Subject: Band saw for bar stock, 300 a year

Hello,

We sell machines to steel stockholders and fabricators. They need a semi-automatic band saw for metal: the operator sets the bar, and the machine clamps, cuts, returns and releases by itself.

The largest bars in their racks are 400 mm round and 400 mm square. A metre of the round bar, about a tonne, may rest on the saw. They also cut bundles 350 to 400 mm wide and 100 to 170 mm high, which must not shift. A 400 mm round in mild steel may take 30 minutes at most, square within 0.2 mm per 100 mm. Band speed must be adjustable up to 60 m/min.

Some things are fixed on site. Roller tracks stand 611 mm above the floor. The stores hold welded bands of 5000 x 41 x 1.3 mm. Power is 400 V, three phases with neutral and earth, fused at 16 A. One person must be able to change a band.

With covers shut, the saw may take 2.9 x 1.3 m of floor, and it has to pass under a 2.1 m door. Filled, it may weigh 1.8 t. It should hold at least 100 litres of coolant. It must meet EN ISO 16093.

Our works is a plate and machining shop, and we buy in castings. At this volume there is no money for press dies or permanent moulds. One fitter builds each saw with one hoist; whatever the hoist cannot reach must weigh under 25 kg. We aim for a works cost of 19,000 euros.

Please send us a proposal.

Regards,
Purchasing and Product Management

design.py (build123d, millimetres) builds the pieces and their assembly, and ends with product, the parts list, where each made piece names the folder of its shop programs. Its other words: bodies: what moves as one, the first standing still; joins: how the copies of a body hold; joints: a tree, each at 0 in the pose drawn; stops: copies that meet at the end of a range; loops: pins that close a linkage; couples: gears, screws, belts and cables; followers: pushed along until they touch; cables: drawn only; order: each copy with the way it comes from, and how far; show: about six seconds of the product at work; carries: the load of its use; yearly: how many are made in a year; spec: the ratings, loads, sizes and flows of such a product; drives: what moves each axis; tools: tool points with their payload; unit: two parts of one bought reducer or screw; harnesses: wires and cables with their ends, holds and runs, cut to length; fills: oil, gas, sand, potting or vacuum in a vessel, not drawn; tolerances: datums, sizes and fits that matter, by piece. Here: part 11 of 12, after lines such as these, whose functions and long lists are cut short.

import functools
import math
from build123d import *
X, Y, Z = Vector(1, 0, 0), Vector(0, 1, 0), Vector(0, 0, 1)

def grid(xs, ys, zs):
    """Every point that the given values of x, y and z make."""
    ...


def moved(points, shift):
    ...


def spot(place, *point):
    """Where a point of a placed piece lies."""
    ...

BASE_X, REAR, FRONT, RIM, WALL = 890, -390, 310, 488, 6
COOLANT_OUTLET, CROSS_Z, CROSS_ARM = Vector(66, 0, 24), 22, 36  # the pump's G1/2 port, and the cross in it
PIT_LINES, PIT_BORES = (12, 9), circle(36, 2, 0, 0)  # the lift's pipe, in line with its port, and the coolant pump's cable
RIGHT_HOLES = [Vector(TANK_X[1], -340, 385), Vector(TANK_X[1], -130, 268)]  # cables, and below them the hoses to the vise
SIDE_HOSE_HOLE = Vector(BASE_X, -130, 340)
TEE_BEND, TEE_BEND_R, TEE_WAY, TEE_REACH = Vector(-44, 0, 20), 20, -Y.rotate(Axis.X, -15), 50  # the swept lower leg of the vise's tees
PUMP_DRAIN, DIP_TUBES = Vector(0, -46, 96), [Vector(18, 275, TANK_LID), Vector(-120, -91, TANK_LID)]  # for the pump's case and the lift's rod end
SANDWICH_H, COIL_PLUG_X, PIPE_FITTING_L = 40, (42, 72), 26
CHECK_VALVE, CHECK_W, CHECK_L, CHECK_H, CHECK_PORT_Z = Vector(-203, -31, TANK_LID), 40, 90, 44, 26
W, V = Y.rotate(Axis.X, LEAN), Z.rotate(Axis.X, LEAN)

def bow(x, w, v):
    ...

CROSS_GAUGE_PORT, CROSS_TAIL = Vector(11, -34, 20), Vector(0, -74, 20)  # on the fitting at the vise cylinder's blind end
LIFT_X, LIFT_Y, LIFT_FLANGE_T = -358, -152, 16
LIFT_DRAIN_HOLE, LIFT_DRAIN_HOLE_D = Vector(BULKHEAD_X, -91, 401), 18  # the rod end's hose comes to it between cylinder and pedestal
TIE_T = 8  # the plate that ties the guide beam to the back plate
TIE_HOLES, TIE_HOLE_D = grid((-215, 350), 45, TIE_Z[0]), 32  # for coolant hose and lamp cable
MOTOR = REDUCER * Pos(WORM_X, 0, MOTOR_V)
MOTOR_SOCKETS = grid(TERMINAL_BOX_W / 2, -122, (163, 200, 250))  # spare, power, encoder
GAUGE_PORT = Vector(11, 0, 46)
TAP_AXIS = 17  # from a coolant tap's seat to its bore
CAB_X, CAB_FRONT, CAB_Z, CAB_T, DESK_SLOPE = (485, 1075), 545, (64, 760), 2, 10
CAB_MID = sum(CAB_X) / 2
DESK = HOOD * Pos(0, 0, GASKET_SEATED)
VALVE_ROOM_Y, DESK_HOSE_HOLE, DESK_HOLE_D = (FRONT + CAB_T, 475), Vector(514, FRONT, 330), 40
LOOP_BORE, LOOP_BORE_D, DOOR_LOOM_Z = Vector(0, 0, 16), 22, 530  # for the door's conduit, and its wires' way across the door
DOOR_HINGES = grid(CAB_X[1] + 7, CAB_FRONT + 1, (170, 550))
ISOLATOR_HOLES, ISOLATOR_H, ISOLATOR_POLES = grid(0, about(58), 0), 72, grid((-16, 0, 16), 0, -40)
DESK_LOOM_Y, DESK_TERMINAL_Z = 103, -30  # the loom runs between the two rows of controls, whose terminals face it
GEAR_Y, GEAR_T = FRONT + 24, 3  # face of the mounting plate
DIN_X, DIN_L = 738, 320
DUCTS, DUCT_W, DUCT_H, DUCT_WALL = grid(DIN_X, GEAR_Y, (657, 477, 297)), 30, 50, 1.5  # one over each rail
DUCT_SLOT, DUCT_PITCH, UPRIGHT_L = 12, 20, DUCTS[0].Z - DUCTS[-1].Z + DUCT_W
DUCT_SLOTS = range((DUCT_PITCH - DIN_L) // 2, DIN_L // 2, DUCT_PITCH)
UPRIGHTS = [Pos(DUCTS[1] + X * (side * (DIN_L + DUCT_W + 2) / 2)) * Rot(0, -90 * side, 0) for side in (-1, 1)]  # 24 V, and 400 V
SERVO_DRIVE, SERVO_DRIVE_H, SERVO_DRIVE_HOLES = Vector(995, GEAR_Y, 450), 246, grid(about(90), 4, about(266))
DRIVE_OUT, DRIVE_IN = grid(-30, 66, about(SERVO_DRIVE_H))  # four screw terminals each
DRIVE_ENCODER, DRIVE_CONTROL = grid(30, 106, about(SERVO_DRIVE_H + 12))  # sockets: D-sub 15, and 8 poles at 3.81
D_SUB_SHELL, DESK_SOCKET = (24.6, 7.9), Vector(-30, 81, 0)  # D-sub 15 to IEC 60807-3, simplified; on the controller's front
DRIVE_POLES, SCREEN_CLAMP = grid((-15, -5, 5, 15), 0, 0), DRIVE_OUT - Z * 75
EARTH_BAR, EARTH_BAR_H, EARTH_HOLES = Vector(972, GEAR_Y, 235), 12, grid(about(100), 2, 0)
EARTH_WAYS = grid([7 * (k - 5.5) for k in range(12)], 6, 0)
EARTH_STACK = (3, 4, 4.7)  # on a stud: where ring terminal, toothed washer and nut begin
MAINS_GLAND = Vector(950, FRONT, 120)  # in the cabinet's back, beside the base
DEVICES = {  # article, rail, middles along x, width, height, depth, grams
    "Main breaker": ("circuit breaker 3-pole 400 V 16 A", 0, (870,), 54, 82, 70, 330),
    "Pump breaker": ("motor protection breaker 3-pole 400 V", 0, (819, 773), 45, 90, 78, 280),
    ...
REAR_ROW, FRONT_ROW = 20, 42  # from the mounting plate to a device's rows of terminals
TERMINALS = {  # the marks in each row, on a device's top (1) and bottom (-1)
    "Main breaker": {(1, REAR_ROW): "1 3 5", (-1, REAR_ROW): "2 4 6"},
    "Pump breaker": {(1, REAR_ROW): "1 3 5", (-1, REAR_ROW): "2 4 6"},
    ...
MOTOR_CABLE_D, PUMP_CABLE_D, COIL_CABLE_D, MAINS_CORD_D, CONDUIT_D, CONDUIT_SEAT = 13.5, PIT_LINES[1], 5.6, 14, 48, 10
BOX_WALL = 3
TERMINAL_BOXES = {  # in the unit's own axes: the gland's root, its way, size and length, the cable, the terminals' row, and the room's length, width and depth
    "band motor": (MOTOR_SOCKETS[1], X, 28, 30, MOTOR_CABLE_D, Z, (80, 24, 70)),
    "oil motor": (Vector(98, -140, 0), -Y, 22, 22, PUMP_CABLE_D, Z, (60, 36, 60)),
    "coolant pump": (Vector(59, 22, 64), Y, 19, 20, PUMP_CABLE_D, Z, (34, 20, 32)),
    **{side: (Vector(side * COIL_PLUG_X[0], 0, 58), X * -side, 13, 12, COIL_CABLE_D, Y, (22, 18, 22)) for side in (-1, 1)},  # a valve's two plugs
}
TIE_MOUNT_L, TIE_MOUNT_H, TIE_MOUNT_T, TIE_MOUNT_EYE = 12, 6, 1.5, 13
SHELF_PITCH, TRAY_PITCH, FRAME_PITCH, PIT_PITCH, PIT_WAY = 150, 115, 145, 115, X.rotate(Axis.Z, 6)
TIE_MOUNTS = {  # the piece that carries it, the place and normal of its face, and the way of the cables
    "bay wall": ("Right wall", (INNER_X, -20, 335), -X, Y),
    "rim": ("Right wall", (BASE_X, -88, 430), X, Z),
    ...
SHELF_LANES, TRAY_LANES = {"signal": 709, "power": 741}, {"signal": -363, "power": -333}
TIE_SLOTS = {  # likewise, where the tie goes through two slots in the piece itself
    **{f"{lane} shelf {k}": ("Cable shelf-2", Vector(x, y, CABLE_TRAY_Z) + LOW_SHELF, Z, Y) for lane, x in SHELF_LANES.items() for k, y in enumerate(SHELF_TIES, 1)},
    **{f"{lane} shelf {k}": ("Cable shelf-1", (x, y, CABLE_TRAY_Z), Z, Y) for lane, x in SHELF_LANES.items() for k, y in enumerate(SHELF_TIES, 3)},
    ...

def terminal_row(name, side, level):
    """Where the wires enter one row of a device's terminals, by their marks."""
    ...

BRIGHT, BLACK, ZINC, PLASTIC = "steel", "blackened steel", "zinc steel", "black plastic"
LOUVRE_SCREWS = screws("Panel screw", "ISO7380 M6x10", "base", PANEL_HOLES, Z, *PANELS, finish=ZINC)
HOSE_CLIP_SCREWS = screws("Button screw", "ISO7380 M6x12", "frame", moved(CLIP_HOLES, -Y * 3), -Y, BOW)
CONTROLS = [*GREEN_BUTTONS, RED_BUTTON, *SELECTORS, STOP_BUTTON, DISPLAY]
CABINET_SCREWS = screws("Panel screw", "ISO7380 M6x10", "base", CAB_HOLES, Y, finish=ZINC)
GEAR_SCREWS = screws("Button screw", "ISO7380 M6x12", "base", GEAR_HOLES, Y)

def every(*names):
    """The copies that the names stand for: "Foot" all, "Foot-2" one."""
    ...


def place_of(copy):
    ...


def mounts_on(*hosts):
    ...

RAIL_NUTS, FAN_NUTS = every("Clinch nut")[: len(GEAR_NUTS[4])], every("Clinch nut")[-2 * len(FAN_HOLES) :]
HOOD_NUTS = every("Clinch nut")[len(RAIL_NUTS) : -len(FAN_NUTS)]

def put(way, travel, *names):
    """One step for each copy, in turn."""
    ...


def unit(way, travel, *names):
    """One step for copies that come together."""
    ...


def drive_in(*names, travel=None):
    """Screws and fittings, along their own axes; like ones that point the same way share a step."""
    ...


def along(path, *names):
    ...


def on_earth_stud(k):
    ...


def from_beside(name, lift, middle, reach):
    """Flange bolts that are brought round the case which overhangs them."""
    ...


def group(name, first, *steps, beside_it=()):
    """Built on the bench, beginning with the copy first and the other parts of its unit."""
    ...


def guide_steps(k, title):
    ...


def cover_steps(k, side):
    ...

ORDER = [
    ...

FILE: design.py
    *group("idler", "Idler wheel", *unit(-W, 50, "Idler bearing cone-1", "Idler bearing cup-1"), *put(-W, 20, "Idler seal")),
    *put(W, 150, "@idler"), *unit(W, 80, "Idler bearing cone-2", "Idler bearing cup-2"), *drive_in("Axle nut", "Hub cap", "Hub cap screw", "Grease nipple-6"),
    *group("lever valve", "Valve bracket", *unit(Z, 58, "Tension valve", "Valve lever"),
        *drive_in(*every("Tension valve screw")[2:], "Lever ball", *every("Hose nipple")[9:13])),
    *put(-Y, 80, "@lever valve"), *drive_in(*every("Tension valve screw")[:2]),
    # Guides, band, feeler and brush
    *put(Y, 40, "Guide rail"), *drive_in("Rail screw"), *put(Y, 20, "Rule"), *drive_in("Arm stop screw"), *guide_steps(1, "Movable"),
    *guide_steps(2, "Fixed"), *drive_in("Coolant tap-1", "Branch tap"),
    *put(Y, 40, "Feeler guide"),
    *group("feeler", "Feeler bar", *put(-Y, 20, "Feeler foot"), *put(Y, 20, "Feeler flag"), *drive_in("Feeler foot screw", "Feeler stop screw")),
    *put(Y, 80, "@feeler", "Feeler cap"), *drive_in(*mounts_on("Fixed arm", "Feeler cap"), "Feeler guide screw", "Limit switch-2", *every("Limit switch screw")[4:]),
    # The endless band is hung over the top beam; its upper run drops behind the columns into the gates, and its lower run goes into slots and guides.
    {"put": ["Band-1"], "in_place": "threaded"},  # it bends on its way
    *group("brush", "Brush bracket", *put(-X, 20, "Brush shield"), *unit(X, 40, "Brush motor", "Brush shaft"), *drive_in("Brush motor screw", "Wire brush")),
    *group("brush guard", "Brush guard", *put(-Y, 20, "Brush pan"), *drive_in("Coolant tap-2", "Tap nut")),
    *put(-Z, 140, "@brush"), *drive_in("Brush bracket screw"), *put(Y, 150, "@brush guard"), *drive_in(*every("Guard screw")[4:]),
    *put(Y, 60, "Short band guard"), *group("long guard", "Long band guard", *put(-Y, 60, "Guard spacer")), *along([Y * 8, W * 80], "@long guard"),
    *drive_in("Long guard screw", *every("Guard screw")[2:4], "Jointed nozzle"), *along([-Z * 45, -Y * 200], "Upper guard"), *drive_in(*every("Guard screw")[:2]),
    *along([Z * 230, -Y * 400], "Run cover"), *drive_in("Run cover screw"),
    # Covers, motor and what carries the lines
    *cover_steps(1, "idler"), *cover_steps(2, "drive"),
    *unit(V, 100, "Motor case", "Motor shaft", "Motor cowl", "Motor fan", "Fan grille", "Encoder plug", "Encoder boot", "Blanking plug"),
    *from_beside("Motor bolt", V * 47, MOTOR.position.X, 45), *[step for nut in every("Motor nut") for step in along([-V * 18, -X * 300], nut)],
    *drive_in("Hose clip", *HOSE_CLIP_SCREWS, "Coolant distributor", "Distributor screw", "Work lamp"),
    # Top clamp
    *group("top clamp", "Clamp bridge",
           *unit(Z, 180, "Clamp cylinder", "Clamp rod"), *drive_in("Clamp cylinder screw", "Hose elbow-2", "Clamp valve"), *put(-Z, 30, "Clamp foot")),
    *along([Z * 2, -Y * 400], "@top clamp"), *drive_in("Bridge nut", "Bridge screw"), *put(Z, 30, "Bridge spacer"), *drive_in("Spacer screw"),
    # Control cabinet
    *group("cabinet floor", "Cabinet floor", *drive_in(*FAN_NUTS, *mounts_on("Cabinet floor"))), *group("hood", "Cabinet hood", *drive_in(*HOOD_NUTS)),
    *group("cabinet", "Cabinet shell",
           *put(Y, 260, "@cabinet floor", "Plate stud", "Earth stud-3", "Loop clamp-1", "Valve partition", "Partition front", "Door strike", "Door lip"),
           *drive_in(*mounts_on("Cabinet shell", "Valve partition")), *put(Z, 120, "@hood"), *put(X, 30, "Side peg", "Door hinge pin"),
           *along([Z * 30, Y * 250], "Cabinet filter"), *drive_in("Cabinet fan", "Fan screw", "Mains gland"),
           *put(Y, 260, "Mains gland nut")),
    *put(Y, 120, "@cabinet"), *drive_in(*CABINET_SCREWS, "Cabinet grommet"), *along([Y * 90, Z * 378, X * 32, Z * 150], "Desk grommet"),
    # The mounting plate, the door and the desk are each wired on the bench.
    *group("switchgear", "Mounting plate",
           *drive_in(*RAIL_NUTS, "Plate nut"), *put(Y, 30, "DIN rail", "Wire duct", "Upright duct", "Earth bar"), *drive_in("DIN rail screw"),
           *put(Y, 60, *DEVICES, "Servo drive"), *drive_in("Servo drive screw"), *put(Y, 140, "Duct cover", "Upright cover")),
    *along([Y * 5, -Z * 42, X * 3, Y * 145, -X * 3, Y * 115], "@switchgear"), *drive_in(*GEAR_SCREWS),
    # The machine's cables are drawn in and connected while door and louvre panels are still off.
    *put(X, 400, *on_earth_stud(1)), *drive_in(*on_earth_stud(2)), *put(Y, 260, *on_earth_stud(3)),
    *group("door", "Cabinet door",
           *put(X, 30, "Door hinge eye"), *put(-Y, 40, "Earth stud-4", "Loop clamp-2", *mounts_on("Cabinet door"), "Door seal"),
           *unit(Y, 40, "Lock barrel", "Lock spindle"), *put(-Y, 40, every("Panel nut")[-1]),
           *unit(-Y, 50, "Isolator", "Isolator knob"), *drive_in("Isolator screw", *on_earth_stud(4))),
    {"put": ["@door"], "turn": {"at": DOOR_HINGES[0], "axis": -Z, "angle": 90}, "from": Z, "travel": 30},
    *[step for name in ("Lock cam", "Lock cam screw") for step in along([-Y * 14, -Z * 100, X * 200, -Y * 60, Z * 550], name)],
    *group("controls", "Control panel",
           *drive_in(*mounts_on("Control panel")), *unit(-Plane(DESK).z_dir, 40, "Feed valve", "Feed stem"), *drive_in(*every("Hose nipple")[13:]),
           *drive_in("Stop legend", "Start button", "Stop button", "Selector", "Emergency stop", "Speed display", *every("Panel nut")[:-1], "Feed knob", travel=80)),
    *put(Plane(DESK).z_dir, 90, "Panel gasket", "@controls"), *drive_in("Control panel screw"),
    # Panels and tray
    *drive_in("Louvre panel", *LOUVRE_SCREWS), *put(Z, 60, "Side tray"), *along([X * 12, Z * 150, -X * 350], "Tray screw"),
]


# ---------------------------------------------------------------- hoses and pipes

HOSE, PVC = "black rubber", "#cfd0dc plastic"
HOSE_R = 130  # bends of the 1/4 pressure hose in the base


def line(d, finish, *runs):
    """A hose; each run is a body and the points that it carries. It hangs in a free bow between two bodies."""
    bodies, points = zip(*[(body, Vector(p)) for body, *run in runs for p in run])
    legs = [(points[k + 1] - points[k]).normalized() * (1 if bodies[k] == bodies[k + 1] else 0.01) for k in range(len(points) - 1)]
    ways = [(a + b).normalized() for a, b in zip([legs[0], *legs], [*legs, legs[-1]])]
    return {"d": d, "finish": finish, "through": [list(station) for station in zip(bodies, points, ways)]}


def pipe(d, finish, radius, *corners):
    """A line in the base that runs straight, with a bend at each corner; radius is one for all bends, or a list."""
    points = [Vector(p) for p in corners]
    legs = [(b - a).normalized() for a, b in zip(points, points[1:])]
    stations = [(points[0], legs[0])]
    for corner, a, b, r in zip(points[1:], legs, legs[1:], radius if isinstance(radius, list) else [radius] * len(legs)):
        tangent = r * math.tan(math.radians(a.get_angle(b) / 2))
        stations += [(corner - a * tangent, a), (corner + b * tangent, b)]
    return {"d": d, "finish": finish, "through": [["base", *station] for station in (*stations, (points[-1], legs[-1]))]}


def vise_hose(inside, shift, leg):
    """From the valve block under the cable shelf, out through the right wall and over its rim."""
    return pipe(13, HOSE, [HOSE_R] * len(inside) + [88, 88, HOSE_R], *inside, *moved(SIDE_WAY, shift), *leg[::-1])


def out_of(copy, point, way, lead=20):
    """A line's end on a fitting, and the end of its straight lead."""
    return [spot(place_of(copy), Vector(point) + way * reach) for reach in (0, lead)]


def nipple(k, lead=20):
    return out_of(f"Hose nipple-{k}", (0, 0, 56), Z, lead)


def pipe_end(k):
    return spot(place_of(f"Pipe fitting-{k}"), 0, 0, PIPE_FITTING_L)


def dip_tube(k):
    return out_of(f"Dip tube-{k}", (0, 0, 56), Z)


def elbow(k, lead=20):
    return out_of(f"Hose elbow-{k}", (56, 0, 20), X, lead)

def tee_leg(kind, lead):
    return out_of(f"Hose {kind}-1", TEE_BEND + TEE_WAY * TEE_REACH, TEE_WAY, lead)


def tap(copy):
    return out_of(copy, (-35, 0, TAP_AXIS), -X)


# Ways inside the base
SIDE_WAY = [RIGHT_HOLES[1] + X * 205, *moved([(73, 0, 42), (37, 0, 176)], SIDE_HOSE_HOLE)]
DESK_WAY = moved(grid(0, (-150, 125), 0), DESK_HOSE_HOLE)
CROSS_PORTS = [out_of("Coolant cross-1", Z * CROSS_Z + way * CROSS_ARM, way, 12) for way in (Z, -X, X)]
OUT_OF_PIT = [(-570, -300, 372), (-522, -298, 390), (-545, -300, 445), (-645, -296, 512), (-725, -278, 645)]  # between the two conduits
GUN_COIL = [(CROSS_PORTS[2][0].X, 190, 362), (-505, 190, 362), (-505, -156, 395)]  # the wash gun's slack lies on the screen
COOLANT_WAY = [(-478, -236, 1330), (-442, -254, 1398), (-405, -278, 1436), (-355, -286, 1432), (-300, -275, 1400), (-245, -230, 1345), (-235, -160, 1286)]
UP_TIE, DOWN_TIE = ([h - Z * (16 * way), h + Z * (16 * way)] for h, way in zip(moved(TIE_HOLES, Z * (TIE_T / 2)), (1, -1)))
DISTRIBUTOR_PORTS = [out_of("Coolant distributor-1", Vector(0, -6, 10) + way * reach, way) for way, reach in ((-X, 48), (X, 48), (-Y, 36))]

# Oil: strainer, pump, pressure gallery with relief valve, tank gallery and return filter, joined by bent steel pipes.
#   The pump's regulator holds 35 bar; the relief stays shut to 45.
#   The pump's case and the lift cylinder's rod end drain to the tank, so the frame's own weight feeds the cut.
#   Lift valve: B through the feed valve to the pilot check valve; A to its pilot. The centre vents both, so the check valve shuts.
#   From the check valve to the lift's blind end the line is a steel pipe, so that no hose carries the frame.
#   Rapid descent valve: A joins the feed line on the valves' side of the pilot check, and drains it through the throttle valve, set to 35 mm/s.
#   Clamp valve, behind the reducing valve: A to the blind ends of vise and top clamp and to the pressure switch; B to their rod ends.
#   The top clamp is for bundles 310 to 400 wide; for all other stock its needle valve holds it up.
#   Lever valve: from the pressure gallery through the tension regulator and a check valve, and from the tank gallery, to both ends of the tension cylinder.
#   Its two hoses from the valve block share the band motor's conduit; they and the top clamp's stand with the harnesses.
SUCTION, PUMP_INLET = spot(place_of("Suction strainer-1"), 0, 0, 30), spot(place_of("Suction nipple-1"), 0, 0, 46)
OIL_LINES = [
    pipe(18, ZINC, 55, SUCTION, (SUCTION.X, SUCTION.Y, PUMP_INLET.Z), PUMP_INLET + Y * 44, PUMP_INLET),
    pipe(12, ZINC, 38, pipe_end(1), *[(end.X, 218, end.Z) for end in map(pipe_end, (1, 2))], pipe_end(2)),
    pipe(12, ZINC, 45, pipe_end(3), (pipe_end(3).X, pipe_end(4).Y, pipe_end(4).Z), pipe_end(4)),
    pipe(9, HOSE, 95, elbow(4)[0], (DIP_TUBES[0].X, DIP_TUBES[0].Y, elbow(4)[0].Z), dip_tube(1)[0]),
    pipe(12, ZINC, 36, pipe_end(5), *[(CHECK_VALVE.X, LIFT_Y, end.Z) for end in map(pipe_end, (5, 6))], pipe_end(6)),
    pipe(13, HOSE, [HOSE_R, HOSE_R, 100, HOSE_R], *nipple(4, 230), *moved(DESK_WAY, X * 9), *nipple(14, 40)[::-1]),
    pipe(13, HOSE, [HOSE_R, 100] + [HOSE_R] * 3, *nipple(15, 40), *moved(DESK_WAY[::-1], -X * 9), (-40, 200, 345), *nipple(7, 140)[::-1]),
    pipe(13, HOSE, HOSE_R, *nipple(3, 36), *nipple(8, 132)[::-1]),
    pipe(13, HOSE, HOSE_R, *nipple(5, 36), *nipple(9, 132)[::-1]),
    pipe(12, HOSE, 120, *elbow(1), *[(x, LIFT_DRAIN_HOLE.Y, LIFT_DRAIN_HOLE.Z) for x in (-480, DIP_TUBES[1].X)], dip_tube(2)[0]),
    vise_hose([*elbow(5, 132), (425, 209, 392), (425, -123, 275)], (-12, 7, 0), tee_leg("cross", 20)),
    vise_hose([*nipple(6, 98), (460, -137, 256)], (12, -7, 0), tee_leg("tee", 210)),
    line(11, HOSE, ("base", *out_of("Hose cross-1", CROSS_TAIL, -Y), (800, -10, 520), (745, 130, 480), *out_of("Pressure switch-1", (-65, 0, 28), -X)[::-1])),
    line(13, HOSE, ("frame", *nipple(10), bow(964, -112, 150), *out_of("Gauge valve-1", GAUGE_PORT - X * 102, -X)[::-1])),
    line(13, HOSE, ("frame", *nipple(11), bow(930, -112, 140), bow(1015, -78, 96), bow(1070, -58, 95), bow(1125, -48, 104), bow(1180, -26, 90), *elbow(3)[::-1])),
]
# Coolant: from the pump's cross to the distributor and a tap at each guide, to the brush's tap and to the wash gun; back through the chip screen.
COOLANT_LINES = [
    line(14, PVC, ("base", *CROSS_PORTS[0], *OUT_OF_PIT), ("frame", (-748, -345, 1009), (-738, -362, 1160), *DISTRIBUTOR_PORTS[0][::-1])),
    line(10, PVC, ("base", *CROSS_PORTS[1], (-690, -366, 368), (-600, -325, 364), (-536, -306, 392), *moved(OUT_OF_PIT[2:4], (8, 0, 9))),
        ("frame", (-700, -235, 672), (-610, -90, 712), (-520, 40, 745), *tap("Coolant tap-2")[::-1])),
    pipe(10, PVC, 100, CROSS_PORTS[2][0], *GUN_COIL, *out_of("Wash gun-1", (-55, -117, 0), -Y, 320)[::-1]),
    line(10, PVC, ("frame", *DISTRIBUTOR_PORTS[1], *COOLANT_WAY, (-245, 70, 1240), (-280, 130, 1166), *tap("Branch tap-1")[::-1])),
    line(10, PVC, ("frame", *DISTRIBUTOR_PORTS[2], bow(-540, -110, 262), *moved(COOLANT_WAY, -Y * 10), (-218, -20, 1258), *moved(UP_TIE, -X * 5),
        (-150, 55, 1345), *grid((-70, -40, 130, 160), 78, 1318), (215, 40, 1400), (280, 30, 1475), *DOWN_TIE),  # with slack for the arm's travel
        ("guide arm", (333, 100, 1224), (302, 125, 1169), *tap("Coolant tap-1")[::-1])),
]


# ---------------------------------------------------------------- wiring

# Supplies
#   400 V, three phases with N and PE, 11 A: cord (5 x 2.5) to X1 11-15, by the door's conduit to isolator Q0 and back to X1 16-18, then breaker Q1, 16 A.
#   230 V, 1.1 A: breaker F1 to the power supply G1, breaker F2 to the band motor's fan; N from X1 12.
#   24 V: G1 gives 7.5 A; a cut takes 5.6, the seconds of rapid descent 6.9. 0 V is earthed.
#   F3 has a 4 A fuse each for logic and sensors (1 A), valves (2.5 A in a cut), contactors and brush (1.7 A), lamp and cabinet fan (0.4 A).
#   The oil pump's contactor is fed through safety relay K4; valves, brush, the other contactors and the drive's two STO inputs through K4 and K5.
# Loads
#   Band motor, 3750 W, 8 A: K1 and drive T1; one screened cable of 4 x 2.5 and 2 x 0.75 for the fan. Encoder and thermistor: five screened pairs of 0.25.
#   Oil motor, 750 W, 1.9 A: Q2, K2, X1 5-8 (4 x 1). Coolant pump, 75 W, 0.3 A: Q3, K3, X1 1-4 (4 x 1).
#   Three solenoid valves, each with two coils of 30 W, one on at a time: outputs 1-6 of the controller A1, X2 1-12 (2 x 0.75 to each plug).
#   Brush motor, 25 W: output 9, X2 35-36 (2 x 0.75). Lamp, 5 W: output 12, X2 37-38 (2 x 0.5). Cabinet fan, 4 W: from its fuse, X2 39-40 (2 x 0.5).
# Inputs
#   Upper, depth and feeler switches and breakage sensor: X2 13-24, inputs 1-4 (3 x 0.34). Pressure switch: X2 33-34, input 5 (2 x 0.34).
#   Buttons, selectors, speed knob and speed display: the controller's D-sub socket (0.5).
#   Emergency stop: K4 (0.5), which drops all.
#   Both cover interlocks, in series on X2 25-32 (4 x 0.34): K5, which drops band, drive enable, coolant, brush and solenoid valves. The oil pump runs on,
#   so that the hand lever can tension a new band with the covers open. Each relay resets only if its contactors have dropped.
# Earth: from the bar to base, saw frame, cabinet, door and drive (4 mm2), and in each motor cable, whose earth core is cut longest.
# A terminal of X1, X2 or the earth bar takes one wire; elsewhere two at most share a twin ferrule. Jumper bars join X2's terminals of 0 V, and those of 24 V logic.
TAGS = {
    "Q1": "Main breaker-1", "Q2": "Pump breaker-1", "Q3": "Pump breaker-2", "F1": "Control breaker-1", "F2": "Control breaker-2", "F3": "Fuse block-1",
    "G1": "Power supply-1", "K1": "Contactor-1", "K2": "Contactor-2", "K3": "Contactor-3", "K4": "Safety relay-1", "K5": "Safety relay-2",
    "A1": "Controller-1", "X1": "Mains terminals-1", "X2": "Terminal strip-1",
}
MAINS_A, BAND_A, OIL_A, COOLANT_A, SUPPLY_A, BLOWER_A = 11, 8, 1.9, 0.3, 0.9, 0.2
DC_A, LOGIC_A, COIL_A, CONTACTOR_A, BRUSH_A, LAMP_A, FAN_A, SIGNAL_A = 6.9, 1, 1.25, 0.2, 1.1, 0.2, 0.2, 0.02
PHASE, BRANCH, NEUTRAL, LIVE = "2.5 mm2 black flex", "1.5 mm2 black flex", "1.5 mm2 light blue flex", "2.5 mm2 orange flex"  # orange: live with Q0 off
EARTH, THIN_EARTH = "4 mm2 green-yellow flex", "1.5 mm2 green-yellow flex"
DC_FEED, DC, SIGNAL = "1.5 mm2 dark blue flex", "0.75 mm2 dark blue flex", "0.5 mm2 dark blue flex"
MOTOR_CORES = {"U": "brown", "V": "black", "W": "grey", "PE": "green-yellow"}
COILS = {net: (valve, side) for valve, nets in zip(every("Lift valve", "Solenoid valve"), (("lower", "raise"), ("rapid A", "rapid B"), ("clamp", "release")))
    for side, net in zip((-1, 1), nets)}
SENSORS = ("top", "depth", "feeler", "breakage")
X2_FIRST = {**dict(zip(COILS, range(1, 13, 2))), **dict(zip(SENSORS, range(13, 25, 3))), "idler cover": 25, "drive cover": 29, "pressure": 33, "brush": 35,
    "lamp": 37, "fan": 39}  # each cable's first terminal
POWER_LANE, CONTROL_LANE = 14, 35  # from the ducts' floors
DUCT_TURNS = [int(duct.Z) + way * DUCT_PITCH for duct, way in zip(DUCTS, (-1, -1, 1))]  # where wires leave an upright duct's bundle for each level duct
SENSOR_CABLE_D, INTERLOCK_CABLE_D, LAMP_CABLE_D, ENCODER_CABLE_D, OIL_HOSE_D = 4.7, 6, 5, 8.5, 13
ENTRY_L = 53  # from the last tie in the base to where the cables fan out in the cabinet
FIELD_STEP = GEAR_SCREWS[-1]


def heading(copy, way):
    """Where a direction of a placed piece points."""
    return spot(place_of(copy), way) - place_of(copy).position


def end(copy, by, point, out, row=None, **more):
    """An end of a harness, in the axes of the copy that it is on."""
    return {"on": copy, "by": by, "at": spot(place_of(copy), point), "out": heading(copy, out), **({"row": heading(copy, row)} if row else {}), **more}


def ferrules(copy, pins, out, row=X, **more):
    middle = sum(pins.values(), Vector()) / len(pins)
    return end(copy, "ferrule", middle, out, row, pins={str(mark): spot(place_of(copy), point) for mark, point in pins.items()}, **more)


def on_strip(tag, first, count, side=-1, **more):
    row = terminal_row(TAGS[tag].rpartition("-")[0], side, REAR_ROW)
    return ferrules(TAGS[tag], {k: row[str(k)] for k in range(first, first + count)}, Z * side, **more)


def on_bar(ways, side, **more):
    return ferrules("Earth bar-1", {k: EARTH_WAYS[k - 1] + Z * (side * EARTH_BAR_H / 2) for k in ways}, Z * side, **more)


def on_stud(k):
    return end(f"Earth stud-{k}", "ring M6", Z * EARTH_STACK[0], X, Z)


def in_box(copy, box, marks, **more):
    root, way, *_, row, (length, _, depth) = TERMINAL_BOXES[box]
    return ferrules(copy, {mark: root - way * (BOX_WALL + depth) + row * (length * ((k + 0.5) / len(marks) - 0.5)) for k, mark in enumerate(marks)}, way, row, **more)


def gripped(copy, point, way, **more):
    return {"by": copy, "at": spot(place_of(copy), point), "along": heading(copy, way), **more}


def in_gland(copy, box):
    root, way, _, length, *_ = TERMINAL_BOXES[box]
    return gripped(copy, root + way * (length / 2), way)


def tied(d, *names, **more):
    """Cable ties round a bundle d across, on tie mounts or through slots."""
    holds = {}
    for name in names:
        copy, point, normal, way = {**TIE_MOUNTS, **TIE_SLOTS}[name]
        if name in TIE_MOUNTS:
            copy, point = f"Tie mount-{list(TIE_MOUNTS).index(name) + 1}", Vector(point) + normal * TIE_MOUNT_H
        holds[name] = {"tie": copy, "at": Vector(point) + normal * (d / 2 + 0.2), "along": way, **more}
    return holds


def named(*starts):
    return [name for name in (*TIE_MOUNTS, *TIE_SLOTS) if name.startswith(starts)]


def in_turn(start, pitch):
    """A straight row of ties."""
    return [stop for name in named(start) for stop in (pitch, name)][1:]


def fork(point, way):
    return {"at": Vector(point), "along": way}


def dressed(start, *way, **more):
    """Wires that are bent by hand at each point."""
    return {"via": [start, 0, *way], "dressed": True, **more}


def covered(cover, *via):
    return {"via": list(via), "cover": cover}


def cable(kind, d, start, finish, cores):
    return {"kind": kind, "d": d, "from": start, "to": finish, "cores": [[net, str(a), str(b), *rest] for net, a, b, *rest in cores]}


def oil_hose(start, finish):
    return {"kind": "black hydraulic hose DN6", "d": OIL_HOSE_D, "from": start, "to": finish}


def chain(net, size, amps, *pins):
    """Wires from each terminal to the next."""
    return [[net, a, b, size, amps] for a, b in zip(pins, pins[1:])]


def unforked(harness):
    """The harness with one run in place of each two that are alone at a breakout."""
    holds, runs = harness["holds"], harness["runs"]
    for name in [name for name, hold in holds.items() if set(hold) == {"at", "along"}]:
        before, after = ([run for run in runs if run["via"][k] == name] for k in (-1, 0))
        if len(before) == len(after) == 1:
            before[0]["via"][-1:] = after[0]["via"][2:]
            runs.remove(after[0])
            del holds[name]
    return harness


def breakout(slot):
    """The wires for each two slots of a level duct leave its bundle together."""
    return DIN_X + slot // (2 * DUCT_PITCH) * 2 * DUCT_PITCH + DUCT_PITCH


def panel(name, upright, lane, wires, ends, runs):
    """A harness of the mounting plate: from each row of terminals through the nearest slot into a level duct, and along that to one upright duct.

    ends and runs add what leaves the ducts; a breakout is named by its duct (A to C, U for the upright) and its place along it.
    """
    stem, y = UPRIGHTS[upright].position.X, GEAR_Y + lane
    used, stations, renamed = {pin for wire in wires for pin in wire[1:3]}, {"U": set(DUCT_TURNS)}, {}
    for tag, copy in TAGS.items():
        device, middle = copy.rpartition("-")[0], place_of(copy).position
        for side, level in TERMINALS[device]:
            k, row, groups = DEVICES[device][1] + (side < 0), terminal_row(device, side, level), {}
            for mark, point in row.items():
                if f"{tag}.{mark}" in used and k < len(DUCTS):
                    x = middle.X + point.X * (len(row) > 4)
                    groups.setdefault(min(DUCT_SLOTS, key=lambda slot: abs(DIN_X + slot - x)), {})[mark] = point
            for slot, pins in groups.items():
                label, plug = f"{tag}:{next(iter(pins))}", "S11" in pins
                ends[label] = relay_plug(tag) if plug else ferrules(copy, pins, Z * side)
                renamed |= {f"{tag}.{mark}": f"{label}.{n if plug else mark}" for n, mark in enumerate(pins, 1)}
                start, way = breakout(slot), grid(DIN_X + slot, y, (DUCTS[k].Z, DUCTS[k].Z - side * (DUCT_W / 2 + 4)))
                if "AQ" in pins:  # the screened pair takes one wide bend
                    start, way = breakout(slot + 5 * DUCT_PITCH), [(ends[label]["at"].X, ends[label]["at"].Y, DUCTS[k].Z)]
                runs.append(dressed(f"{'ABC'[k]}{start}", *way, label))
    for start in (run["via"][0] for run in runs):
        stations.setdefault(start[0], set()).add(int(start[1:]))
    holds = {f"U{z}": fork((stem, y, z), Z) for z in stations["U"]}
    for k, duct in enumerate("ABC"):
        places, inside = sorted(stations[duct], key=lambda x: abs(x - stem)), {"in": f"Wire duct-{k + 1}"}
        holds |= {f"{duct}{x}": fork((x, y, DUCTS[k].Z), X) for x in places}
        runs.append(dressed(f"U{DUCT_TURNS[k]}", (stem, y, DUCTS[k].Z), f"{duct}{places[0]}"))
        runs += [dressed(f"{duct}{a}", f"{duct}{b}", **inside) for a, b in zip(places, places[1:])]
    places = sorted(stations["U"])
    for pair in zip(places, places[1:]):
        runs.append(dressed(*[f"U{z}" for z in sorted(pair, key=lambda z: abs(z - DUCT_TURNS[1]))], **{"in": f"Upright duct-{upright + 1}"}))
    wires = [[net, renamed.get(a, a), renamed.get(b, b), *rest] for net, a, b, *rest in wires]
    return unforked({"name": name, "after": every("Servo drive screw")[-1], "ends": ends, "holds": holds, "runs": runs, "wires": wires})


def relay_plug(tag, **more):
    """The plug-in block of a safety relay's inputs: S11, S12, S21, S22."""
    return end(TAGS[tag], "pluggable 5.08 4", (0, FRONT_ROW, DEVICES["Safety relay"][4] / 2), Z, X, keyed=f"coding pin for {tag}", **more)


def panel_power():
    wires = []
    for k, phase in enumerate("UVW", 1):
        top, low = 2 * k - 1, 2 * k
        wires += [
            [f"1L{k}", f"X1.{15 + k}", f"Q1.{top}", PHASE, MAINS_A],
            [f"2L{k}", f"Q1.{low}", f"K1.{top}", PHASE, BAND_A], [f"3L{k}", f"K1.{low}", f"T1 mains.L{k}", PHASE, BAND_A],
            *chain(f"2L{k}", PHASE, MAINS_A - BAND_A, f"Q1.{low}", f"Q2.{top}", f"Q3.{top}"),
            [f"4L{k}", f"Q2.{low}", f"K2.{top}", BRANCH, OIL_A], [f"oil {phase}", f"K2.{low}", f"X1.{4 + k}", BRANCH, OIL_A],
            [f"5L{k}", f"Q3.{low}", f"K3.{top}", BRANCH, COOLANT_A], [f"coolant {phase}", f"K3.{low}", f"X1.{k}", BRANCH, COOLANT_A],
        ]
    wires += [
        ["2L1", "Q3.1", "F1.1", PHASE, SUPPLY_A], ["6L1", "F1.2", "G1.L", BRANCH, SUPPLY_A],
        ["2L2", "Q3.3", "F2.1", PHASE, BLOWER_A], ["blower L", "F2.2", "X1.9", BRANCH, BLOWER_A],
        *chain("N", NEUTRAL, SUPPLY_A + BLOWER_A, "X1.12", "G1.N", "X1.10"),
        *[["PE", pin, f"PE bar.{k}", size] for k, (pin, size) in
          enumerate((("X1.11", EARTH), ("T1 mains.PE", EARTH), ("X1.4", THIN_EARTH), ("X1.8", THIN_EARTH), ("G1.PE", THIN_EARTH)), 3)],
    ]
    ends = {"T1 mains": ferrules("Servo drive-1", dict(zip(("L1", "L2", "L3", "PE"), moved(DRIVE_POLES, DRIVE_IN))), Z), "PE bar": on_bar(range(3, 8), 1)}
    drive, bar, x, y = ends["T1 mains"]["at"], ends["PE bar"]["at"], UPRIGHTS[1].position.X, GEAR_Y + POWER_LANE
    slot = DUCT_TURNS[0] - DUCT_PITCH
    return panel("Panel power", 1, POWER_LANE, wires, ends, [
        dressed(f"U{slot - DUCT_PITCH}", *grid((x, x + 25), y, slot), (drive.X, drive.Y, slot), "T1 mains"),
        dressed(f"U{DUCT_TURNS[2]}", (x, y, bar.Z + 30), bar + Z * 30, "PE bar"),
    ])


def panel_control():
    valves_a, coils_a = 3 * COIL_A, 3 * CONTACTOR_A + BRUSH_A
    signals = [
        *[(net, f"X2.{X2_FIRST[net] + 1}", f"A1.I{k}") for k, net in enumerate((*SENSORS, "pressure"), 1)],
        ("stop clear", "K4.34", "K5.33"), ("all safe", "K5.34", "A1.I6"), ("ready", "T1 control.4", "A1.I7"), ("run", "A1.Q10", "T1 control.3"),
        ("safe valves", "K5.14", "T1 control.5"), ("safe coils", "K5.24", "T1 control.6"),
        ("cover 1a", "K5.S11", "X2.25"), ("cover 1b", "X2.26", "X2.29"), ("cover 1c", "X2.30", "K5.S12"),
        ("cover 2a", "K5.S21", "X2.27"), ("cover 2b", "X2.28", "X2.31"), ("cover 2c", "X2.32", "K5.S22"),
        ("reset 1a", "K4.S33", "K2.21"), ("reset 1b", "K2.22", "K4.S34"),
        ("reset 2a", "K5.S33", "K1.21"), ("reset 2b", "K1.22", "K3.22"), ("reset 2c", "K3.21", "K5.S34"),
    ]
    wires = [
        ["+24V", "G1.24V", "F3.1", DC_FEED, DC_A], ["0V", "G1.0V", "X2.12", DC_FEED, DC_A], ["0V>PE", "X2.40", "PE bar.1", THIN_EARTH],
        ["24V logic", "F3.2", "X2.13", DC, LOGIC_A], ["24V logic", "X2.16", "A1.24V", DC, 0.4], ["0V", "X2.2", "A1.0V", DC, 0.4],
        *chain("24V logic", DC, 0.2, "X2.19", "K4.A1", "K5.A1"), *chain("0V", DC, 0.2, "X2.24", "K4.A2", "K5.A2"), ["24V logic", "X2.22", "K4.33", DC, SIGNAL_A],
        ["24V logic", "X2.33", "T1 control.1", DC, 0.3], ["0V", "X2.38", "T1 control.2", DC, 0.3],
        ["24V valves", "F3.4", "K4.13", DC, valves_a], ["stop valves", "K4.14", "K5.13", DC, valves_a], ["safe valves", "K5.14", "A1.C1", DC, valves_a],
        ["24V coils", "F3.6", "K4.23", DC, coils_a], *chain("stop coils", DC, coils_a, "A1.C3", "K4.24", "K5.23"), ["safe coils", "K5.24", "A1.C2", DC, coils_a],
        *chain("24V lamp", DC, LAMP_A, "A1.C4", "F3.8", f"X2.{X2_FIRST['fan']}"),
        *[[net, f"A1.Q{k}", f"X2.{X2_FIRST[net]}", DC, COIL_A] for k, net in enumerate(COILS, 1)],
        ["brush", "A1.Q9", f"X2.{X2_FIRST['brush']}", DC, BRUSH_A], ["lamp", "A1.Q12", f"X2.{X2_FIRST['lamp']}", DC, LAMP_A],
        *[[f"{tag} coil", f"A1.Q{k}", f"{tag}.A1", DC, CONTACTOR_A] for k, tag in ((7, "K1"), (11, "K2"), (8, "K3"))],
        *chain("0V", DC, 3 * CONTACTOR_A, "X2.36", "K3.A2", "K2.A2", "K1.A2"),
        *[[*wire, SIGNAL, SIGNAL_A] for wire in signals],
    ]
    ends = {"T1 control": end("Servo drive-1", "pluggable 3.81 8", DRIVE_CONTROL, Z, X), "PE bar": on_bar([1], 1)}
    drive, bar, x, y = ends["T1 control"]["at"], ends["PE bar"]["at"], UPRIGHTS[1].position.X, GEAR_Y + CONTROL_LANE
    slot, last = DUCT_TURNS[0], breakout(DUCT_SLOTS[-1])
    speed = [["speed", "A1.AQ", "T1 control.7", "white", SIGNAL_A], ["speed return", "A1.AM", "T1 control.8", "brown", SIGNAL_A]]
    harness = panel("Panel control", 0, CONTROL_LANE, wires + speed, ends, [
        dressed(f"B{last}", *grid(x, y, (DUCTS[1].Z, slot)), (x + 60, y, slot), (drive.X, drive.Y, slot), "T1 control"),
        dressed(f"C{last}", *grid(x, y, (DUCTS[2].Z, bar.Z + 18)), bar + Z * 18, "PE bar"),
    ])
    pair = [(net, *a.split("."), *b.split("."), *rest) for net, a, b, *rest in harness["wires"][len(wires) :]]
    screened = cable("2x0.25 screened twisted pair", 4, pair[0][1], "T1 control", [(net, a, b, *rest) for net, _, a, _, b, *rest in pair])
    return harness | {"wires": harness["wires"][: len(wires)], "cables": [screened]}


def mains_cord():
    """3 m for the site's fused outlet; until then it lies under the base. The earth core is the longest behind the gland, and lets go last."""
    cores = {"PE": "green-yellow", "N": "blue", "L1": "brown", "L2": "black", "L3": "grey"}
    amps = {"N": SUPPLY_A + BLOWER_A, "PE": 0}
    ends = {"X1 earth": on_strip("X1", 11, 1), "X1": on_strip("X1", 12, 4), "jacket": {"by": "strip", "at": MAINS_GLAND + Y * 24, "along": Y},
        "site": {"by": "open", "at": Vector(150, 200, MAINS_CORD_D / 2), "out": -X}}
    earth, live, jacket, site = (e["at"] for e in ends.values())
    return {
        "name": "Mains cord", "after": FIELD_STEP, "ends": ends, "holds": {"gland": gripped("Mains gland-1", Z * 14, Z)},
        "runs": [
            ["gland", 3000, MAINS_GLAND - Y * 90, (jacket.X, 80, site.Z), *grid((800, 300, -200, -680), -30, site.Z), (-680, site.Y, site.Z), "site"],
            ["gland", 38, "jacket"],
            dressed("jacket", (jacket.X, live.Y, jacket.Z), live - Z * 60, "X1", cover="sleeve"),
            dressed("jacket", jacket + Vector(0, 45, -18), (earth.X, earth.Y, jacket.Z - 18), "X1 earth"),
        ],
        "cables": [cable("5x2.5 H07RN-F rubber cable", MAINS_CORD_D, "site", "jacket",
            [(net, net, net, colour, amps.get(net, MAINS_A)) for net, colour in cores.items()])],
        "wires": [[net, f"jacket.{net}", f"X1 earth.{k}" if net == "PE" else f"X1.{k}", f"2.5 mm2 {colour} flex", amps.get(net, MAINS_A)]
            for k, (net, colour) in enumerate(cores.items(), 11)],
    }


def door_loom():
    """Crosses the hinge upright in a conduit, which twists and bows as the door swings."""
    hung = {"after": "@door"}
    ends = {
        **{name: ferrules("Isolator-1", dict(zip(marks, moved(ISOLATOR_POLES, way * ISOLATOR_H / 2))), way)
           for name, marks, way in (("Q0 in", "135", -Y), ("Q0 out", "246", Y))},
        "stud": on_stud(4), "X1 live": on_strip("X1", 13, 3, 1, **hung), "X1 switched": on_strip("X1", 16, 3, **hung), "PE bar": on_bar([8], -1, **hung),
    }
    holds = {"cabinet clamp": gripped("Loop clamp-1", LOOP_BORE, Y, **hung), "door clamp": gripped("Loop clamp-2", LOOP_BORE, Y),
        **tied(12, "side wall", **hung), **tied(12, *named("door"))}
    top, low, stud, live, switched, bar = (e["at"] for e in ends.values())
    clamp, door, wall, tie = (holds[name]["at"] for name in ("cabinet clamp", "door clamp", "side wall", "door 3"))
    level = switched.Z - 28
    holds |= {"earth": fork((bar.X + 20, wall.Y, level), X), "phases": fork((switched.X + 40, wall.Y, level), X)}
    return {
        "name": "Door", "after": every("Isolator screw")[-1], "ends": ends, "holds": holds,
        "runs": [
            covered("conduit 16", "cabinet clamp", 470, (1035, 515, 150), (990, 535, 260), (1012, 545, 400), "door clamp"),
            dressed("door clamp", (door.X, door.Y, tie.Z), "door 1", cover="spiral"),
            dressed("door 1", "door 2", cover="spiral"), dressed("door 2", "door 3", cover="spiral"),
            dressed("door 1", (stud.X, stud.Y - 6, stud.Z + 35), "stud"),
            dressed("door 3", (top.X, top.Y, tie.Z), "Q0 in", cover="sleeve"),
            dressed("door 3", (low.X + 50, tie.Y, tie.Z - 25), (low.X + 50, tie.Y, low.Z - 35), low - Z * 35, "Q0 out", cover="sleeve"),
            dressed("cabinet clamp", (wall.X, wall.Y, clamp.Z), "side wall", cover="spiral"),
            dressed("side wall", (wall.X, wall.Y, level), "earth", cover="spiral"), dressed("earth", "phases", cover="spiral"),
            dressed("earth", bar - Z * 25, "PE bar"),
            dressed("phases", (switched.X, switched.Y, level), "X1 switched"),
            dressed("phases", *grid(switched.X + 12, live.Y + 36, (level + 15, live.Z + 20)), live + Z * 20, "X1 live"),
        ],
        "wires": [
            *[[f"L{k}", f"X1 live.{12 + k}", f"Q0 in.{2 * k - 1}", LIVE, MAINS_A] for k in (1, 2, 3)],
            *[[f"1L{k}", f"Q0 out.{2 * k}", f"X1 switched.{15 + k}", PHASE, MAINS_A] for k in (1, 2, 3)],
            ["PE", "PE bar.8", "stud.1", EARTH],
        ],
    }


def desk_loom():
    """Tied under the panel, and plugged into controller and safety relay, so that the desk comes off whole."""
    fitted, knob = {"after": "@controls"}, "Selector-2"  # the speed knob has a potentiometer in place of contacts
    marks = {knob: "1 2 3", "Emergency stop-1": "11 12 21 22", "Speed display-1": "24V 0V in"}
    controls = dict(zip(every("Start button", "Stop button", "Selector", "Emergency stop", "Speed display"), CONTROLS))
    ends = {"A1": end(TAGS["A1"], "D-sub 15", DESK_SOCKET, Y, X, **fitted), "K4": relay_plug("K4", **fitted)}
    holds = tied(8, *named("desk"))
    height, runs = Plane(DESK).to_local_coords(holds["desk 1"]["at"]).Z, []
    for copy, point in controls.items():
        out, pins, name = Y * math.copysign(1, DESK_LOOM_Y - point.Y), marks.get(copy, "3 4").split(), f"x{point.X + CAB_MID:.0f}"
        ends[copy] = ferrules(copy, {pin: out * 11 + Vector(4 * (k - (len(pins) - 1) / 2), 0, DESK_TERMINAL_Z - CAB_T) for k, pin in enumerate(pins)}, out)
        holds[name] = fork(spot(DESK, point.X - 8, DESK_LOOM_Y, height), X)
        turn = DESK_LOOM_Y + out.Y * max(0, 26 - abs(point.Y - DESK_LOOM_Y))
        runs.append(dressed(name, spot(DESK, point.X, DESK_LOOM_Y, height), spot(DESK, point.X, turn, DESK_TERMINAL_Z), copy))
    way = sorted(holds, key=lambda name: holds[name]["at"].X)
    socket, relay = ends["A1"]["at"], ends["K4"]["at"]
    holds |= tied(11, *named("partition"), **fitted)
    tie, level = holds["partition 2"]["at"], relay.Z + 18
    drop = holds[way[0]]["at"] - Vector(13, 0, 30)
    holds |= {"drop": fork(drop, Z), "plugs": fork((socket.X - 25, tie.Y, level), X)}
    switches = sorted((copy for copy in controls if copy not in marks), key=lambda copy: controls[copy].X)
    return {
        "name": "Desk", "after": "Feed knob-1", "ends": ends, "holds": holds,
        "runs": [
            *runs, *[dressed(a, b, cover="ties") for a, b in zip(way, way[1:])],
            dressed(way[0], drop + Z * 30, "drop"), covered("spiral", "drop", 180, (615, 450, 650), "partition 1"),  # with slack to lift the desk
            dressed("partition 1", "partition 2", cover="spiral"), dressed("partition 2", (tie.X, tie.Y, level), "plugs", cover="spiral"),
            dressed("plugs", *grid(socket.X, tie.Y, (level - 15, socket.Z)), "A1"),
            dressed("plugs", (relay.X, socket.Y + 30, level), (relay.X, relay.Y, level), "K4", cover="sleeve"),
        ],
        "wires": [
            *chain("24V logic", SIGNAL, 0.1, "A1.1", *[f"{copy}.3" for copy in switches], "Speed display-1.24V"),
            *[[f"I{k + 6}", f"{copy}.4", f"A1.{k}", SIGNAL, SIGNAL_A] for k, copy in enumerate(switches, 2)],
            *[[net, f"A1.{k}", pin, SIGNAL, SIGNAL_A] for k, (net, pin) in enumerate(
                (("knob high", f"{knob}.1"), ("knob", f"{knob}.2"), ("knob low", f"{knob}.3"), ("0V", "Speed display-1.0V"), ("display", "Speed display-1.in")), 11)],
            *[[f"stop {pin}", f"K4.{k}", f"Emergency stop-1.{pin}", SIGNAL, SIGNAL_A] for k, pin in enumerate(marks["Emergency stop-1"].split(), 1)],
        ],
    }


def cabinet_leads():
    """The fan's own lead, and the cabinet's earth."""
    first, bar, stud = X2_FIRST["fan"], on_bar([10], -1), on_stud(3)
    terminals, tie = on_strip("X2", first, 2), tied(LAMP_CABLE_D, "back wall")
    return [
        {
            "name": "Cabinet fan", "after": FIELD_STEP, "ends": {"X2": terminals, "fan": end("Cabinet fan-1", "lead", (-60, -40, 15), -X)}, "holds": tie,
            "runs": [dressed("fan", *grid(780, (410, 321), 100), "back wall"), dressed("back wall", (780, 321, 142), terminals["at"] - Z * 36, "X2")],
            "cables": [cable("2x0.5 cable", LAMP_CABLE_D, "X2", "fan", [("24V lamp", first, 1, "red", FAN_A), ("0V", first + 1, 2, "black", FAN_A)])],
        },
        {
            "name": "Cabinet earth", "after": FIELD_STEP, "ends": {"PE bar": bar, "stud": stud}, "holds": {},
            "runs": [dressed("stud", (bar["at"].X, stud["at"].Y + 3, stud["at"].Z), bar["at"] - Z * 68, "PE bar")],
            "wires": [["PE", "PE bar.10", "stud.1", EARTH]],
        },
    ]

def motor_cables():
    """The three motors' cables and the encoder's, and the tensioner's hoses, which share the band motor's conduit."""
    band = {**{mark: (mark if mark == "PE" else f"band {mark}", colour, BAND_A * (mark != "PE")) for mark, colour in MOTOR_CORES.items()},
        "FL": ("blower L", "white 0.75 mm2", BLOWER_A), "FN": ("N", "blue 0.75 mm2", BLOWER_A)}
    encoder = zip(("A+", "A-", "B+", "B-", "Z+", "Z-", "encoder 5V", "encoder 0V", "PTC+", "PTC-"),
        ("white", "brown", "green", "yellow", "grey", "pink", "red", "blue", "black", "violet"))
    pumps = {"coolant": ("Coolant pump-1", "coolant pump", 1, COOLANT_A), "oil": ("Oil motor-1", "oil motor", 5, OIL_A)}
    clamp, shelves = SERVO_DRIVE + SCREEN_CLAMP, tied(27, *named("power shelf"))
    ends = {
        "T1": ferrules("Servo drive-1", dict(zip("UVW", moved(DRIVE_POLES, DRIVE_OUT))), -Z),
        "T1 earth": ferrules("Servo drive-1", {"PE": DRIVE_POLES[-1] + DRIVE_OUT}, -Z), "X1 blower": on_strip("X1", 9, 2),
        "jacket": {"by": "strip", "at": clamp + Z * 20, "along": Z}, "band motor": in_box("Motor case-1", "band motor", band),
        "T1 encoder": end("Servo drive-1", "D-sub 15", DRIVE_ENCODER, -Z, X),
        "encoder": end("Motor case-1", "M17 12", MOTOR_SOCKETS[2] + X * 66, X, drawn="Encoder plug-1"),
        **{f"X1 {name}": on_strip("X1", first, 4) for name, (_, _, first, _) in pumps.items()},
        **{box: in_box(copy, box, MOTOR_CORES) for copy, box, *_ in pumps.values()},
        **{name: end(f"Hose nipple-{k}", "fitting", Z * 56, Z) for name, k in (("block P", 1), ("block T", 2), ("lever P", 12), ("lever T", 13))},
    }
    blower = ends["X1 blower"]["at"]
    return {
        "name": "Motors", "after": FIELD_STEP, "ends": ends,
        "holds": {
            "screen clamp": gripped("Servo drive-1", SCREEN_CLAMP, Z), **tied(ENCODER_CABLE_D, "floor 3"),
            "entry": fork(shelves["power shelf 1"]["at"] + Y * ENTRY_L, Y), **shelves, "bay": fork((480, TRAY_LANES["power"], 365), X),
            **tied(24, *named("power tray")), **tied(PUMP_CABLE_D, *named("tray wall", "pit")), **tied(30, "under tray"), **tied(2 * OIL_HOSE_D, *named("hoses")),
            "seal": gripped("Line seal-1", PIT_BORES[1] + Z * (WALL / 2), Z), "motor gland": in_gland("Motor case-1", "band motor"),
            **{f"{name} gland": in_gland(copy, box) for name, (copy, box, *_) in pumps.items()},
            **{name: gripped(f"Conduit gland-{k}", Z * 2 * CONDUIT_SEAT, Z) for name, k in (("pit gland", 2), ("frame gland", 4))},
            "drip loop": fork((-650, -450, 1185), X.rotate(Axis.Z, 25)),
        },
        "runs": [
            # In the cabinet
            dressed("jacket", "T1"), dressed("jacket", *moved(grid(22, 0, (34, 52)), clamp), "T1 earth"),  # the earth core is the longer
            dressed("jacket", clamp + Vector(-15, 10, 42), *grid(clamp.X - 35, clamp.Y + 10, (clamp.Z + 25, blower.Z - 30)), (blower.X, clamp.Y + 10, blower.Z - 30),
                blower - Z * 30, "X1 blower", cover="sleeve"),
            ["jacket", 20, "screen clamp", 360, (940, 402, 150), (850, 402, 128), (765, 380, 128), "entry"],
            ["T1 encoder", 322, (1015, 420, 170), (940, 382, 90), "floor 3", 158, "entry"], ["X1 coolant", 121, "entry"], ["X1 oil", 145, "entry"],
            # In the base, where spiral wrap keeps the cables off the edges of shelves and tray
            covered("spiral", "entry", ENTRY_L, "power shelf 1", SHELF_PITCH, "power shelf 2", 345, "power shelf 3", SHELF_PITCH, "power shelf 4", 340,
                (700, -315, 366), (563, -338, 369), "bay", 155, *in_turn("power tray", TRAY_PITCH), 265, (-140, -295, 385), "pit gland"),
            ["bay", 184, (385, -300, 374), *in_turn("tray wall", TRAY_PITCH), 162, (120, -295, 335), "oil gland", 69, "oil motor"],
            ["power tray 4", 285, (-110, -290, 372), (-175, -205, 392), "seal", 154, (-305, -215, 385), *in_turn("pit", PIT_PITCH), 180,
                (-725, -228, 410), "coolant gland", 40, "coolant pump"],
            covered("spiral", "block P", 218, (148, -312, 282), "under tray"), covered("spiral", "block T", 330, (214, -262, 260), (165, -335, 280), "under tray"),
            covered("spiral", "under tray", 352, (-80, -322, 312), "pit gland"),
            covered("conduit 36", "pit gland", 1110, (-380, -265, 412), (-476, -265, 470), (-592, -280, 604), (-602, -305, 700), (-554, -335, 856), (-436, -310, 999),
                (-352, -278, 1129), "frame gland"),
            # On the saw frame
            covered("ties", "frame gland", 450, (-365, -305, 1285), (-424, -345, 1300), (-484, -372, 1281), (-543, -395, 1239), "drip loop"),
            ["drip loop", 193, "motor gland", 83, "band motor"], ["drip loop", 195, "encoder"],
            ["frame gland", 565, *[bow(*p) for p in ((-318, -112, 278), (-251, -88, 350), (-156, -45, 388))], "hoses 1", 460, bow(451, -28, 420), "hoses 2", 302,
                bow(640, -75, 350), bow(695, -115, 285), "hoses 3"],
            ["hoses 3", 345, bow(765, -128, 118), bow(810, -132, 100), bow(855, -128, 128), "lever P"],
            ["hoses 3", 385, bow(760, -138, 110), bow(816, -145, 90), bow(874, -140, 124), "lever T"],
        ],
        "cables": [
            cable("4x2.5+2x0.75 screened PUR robot cable", MOTOR_CABLE_D, "jacket", "band motor", [(net, mark, mark, *rest) for mark, (net, *rest) in band.items()]),
            cable("10x0.25 screened twisted-pair robot cable", ENCODER_CABLE_D, "T1 encoder", "encoder",
                [(net, k, k, colour, 0.1) for k, (net, colour) in enumerate(encoder, 1)]),
            *[cable("4x1 oil-resistant PUR cable", PUMP_CABLE_D, f"X1 {name}", box,
                [(mark if mark == "PE" else f"{name} {mark}", k, mark, colour, amps * (mark != "PE")) for k, (mark, colour) in enumerate(MOTOR_CORES.items(), first)])
              for name, (_, box, first, amps) in pumps.items()],
            *[oil_hose(f"block {port}", f"lever {port}") for port in "PT"],
        ],
        "wires": [
            *[[band[mark][0], "T1 earth.PE" if mark == "PE" else f"T1.{mark}", f"jacket.{mark}", f"2.5 mm2 {colour} flex", band[mark][2]]
              for mark, colour in MOTOR_CORES.items()],
            *[[band[mark][0], f"X1 blower.{k}", f"jacket.{mark}", band[mark][1], BLOWER_A] for k, mark in ((9, "FL"), (10, "FN"))],
        ],
    }


def clamp_hoses():
    """The top clamp's two hoses, tied together as far as the column."""
    return {
        "name": "Top clamp", "after": FIELD_STEP,
        "ends": {"rod end": end("Hose elbow-2", "fitting", (56, 0, 20), X), "blind end": end("Clamp valve-1", "fitting", (110, 0, 20), X),
            **{kind: end(f"Hose {kind}-1", "fitting", (90, 0, 20), X) for kind in ("tee", "cross")}},
        "holds": {"bridge": fork((88, -118, 875), Vector(2, -6, -7).normalized()), "column": fork((470, -135, 782), X.rotate(Axis.Y, -15))},
        "runs": [
            ["rod end", 160, (78, -65, 935), "bridge"], ["blind end", 182, (86, 0, 908), (88, -70, 905), "bridge"],
            covered("ties", "bridge", 455, (146, -145, 775), (264, -145, 735), (398, -138, 760), "column"),
            ["column", 210, (550, -100, 750), "tee"], ["column", 312, (625, -110, 760), "cross"],
        ],
        "cables": [oil_hose("tee", "rod end"), oil_hose("cross", "blind end")],
    }
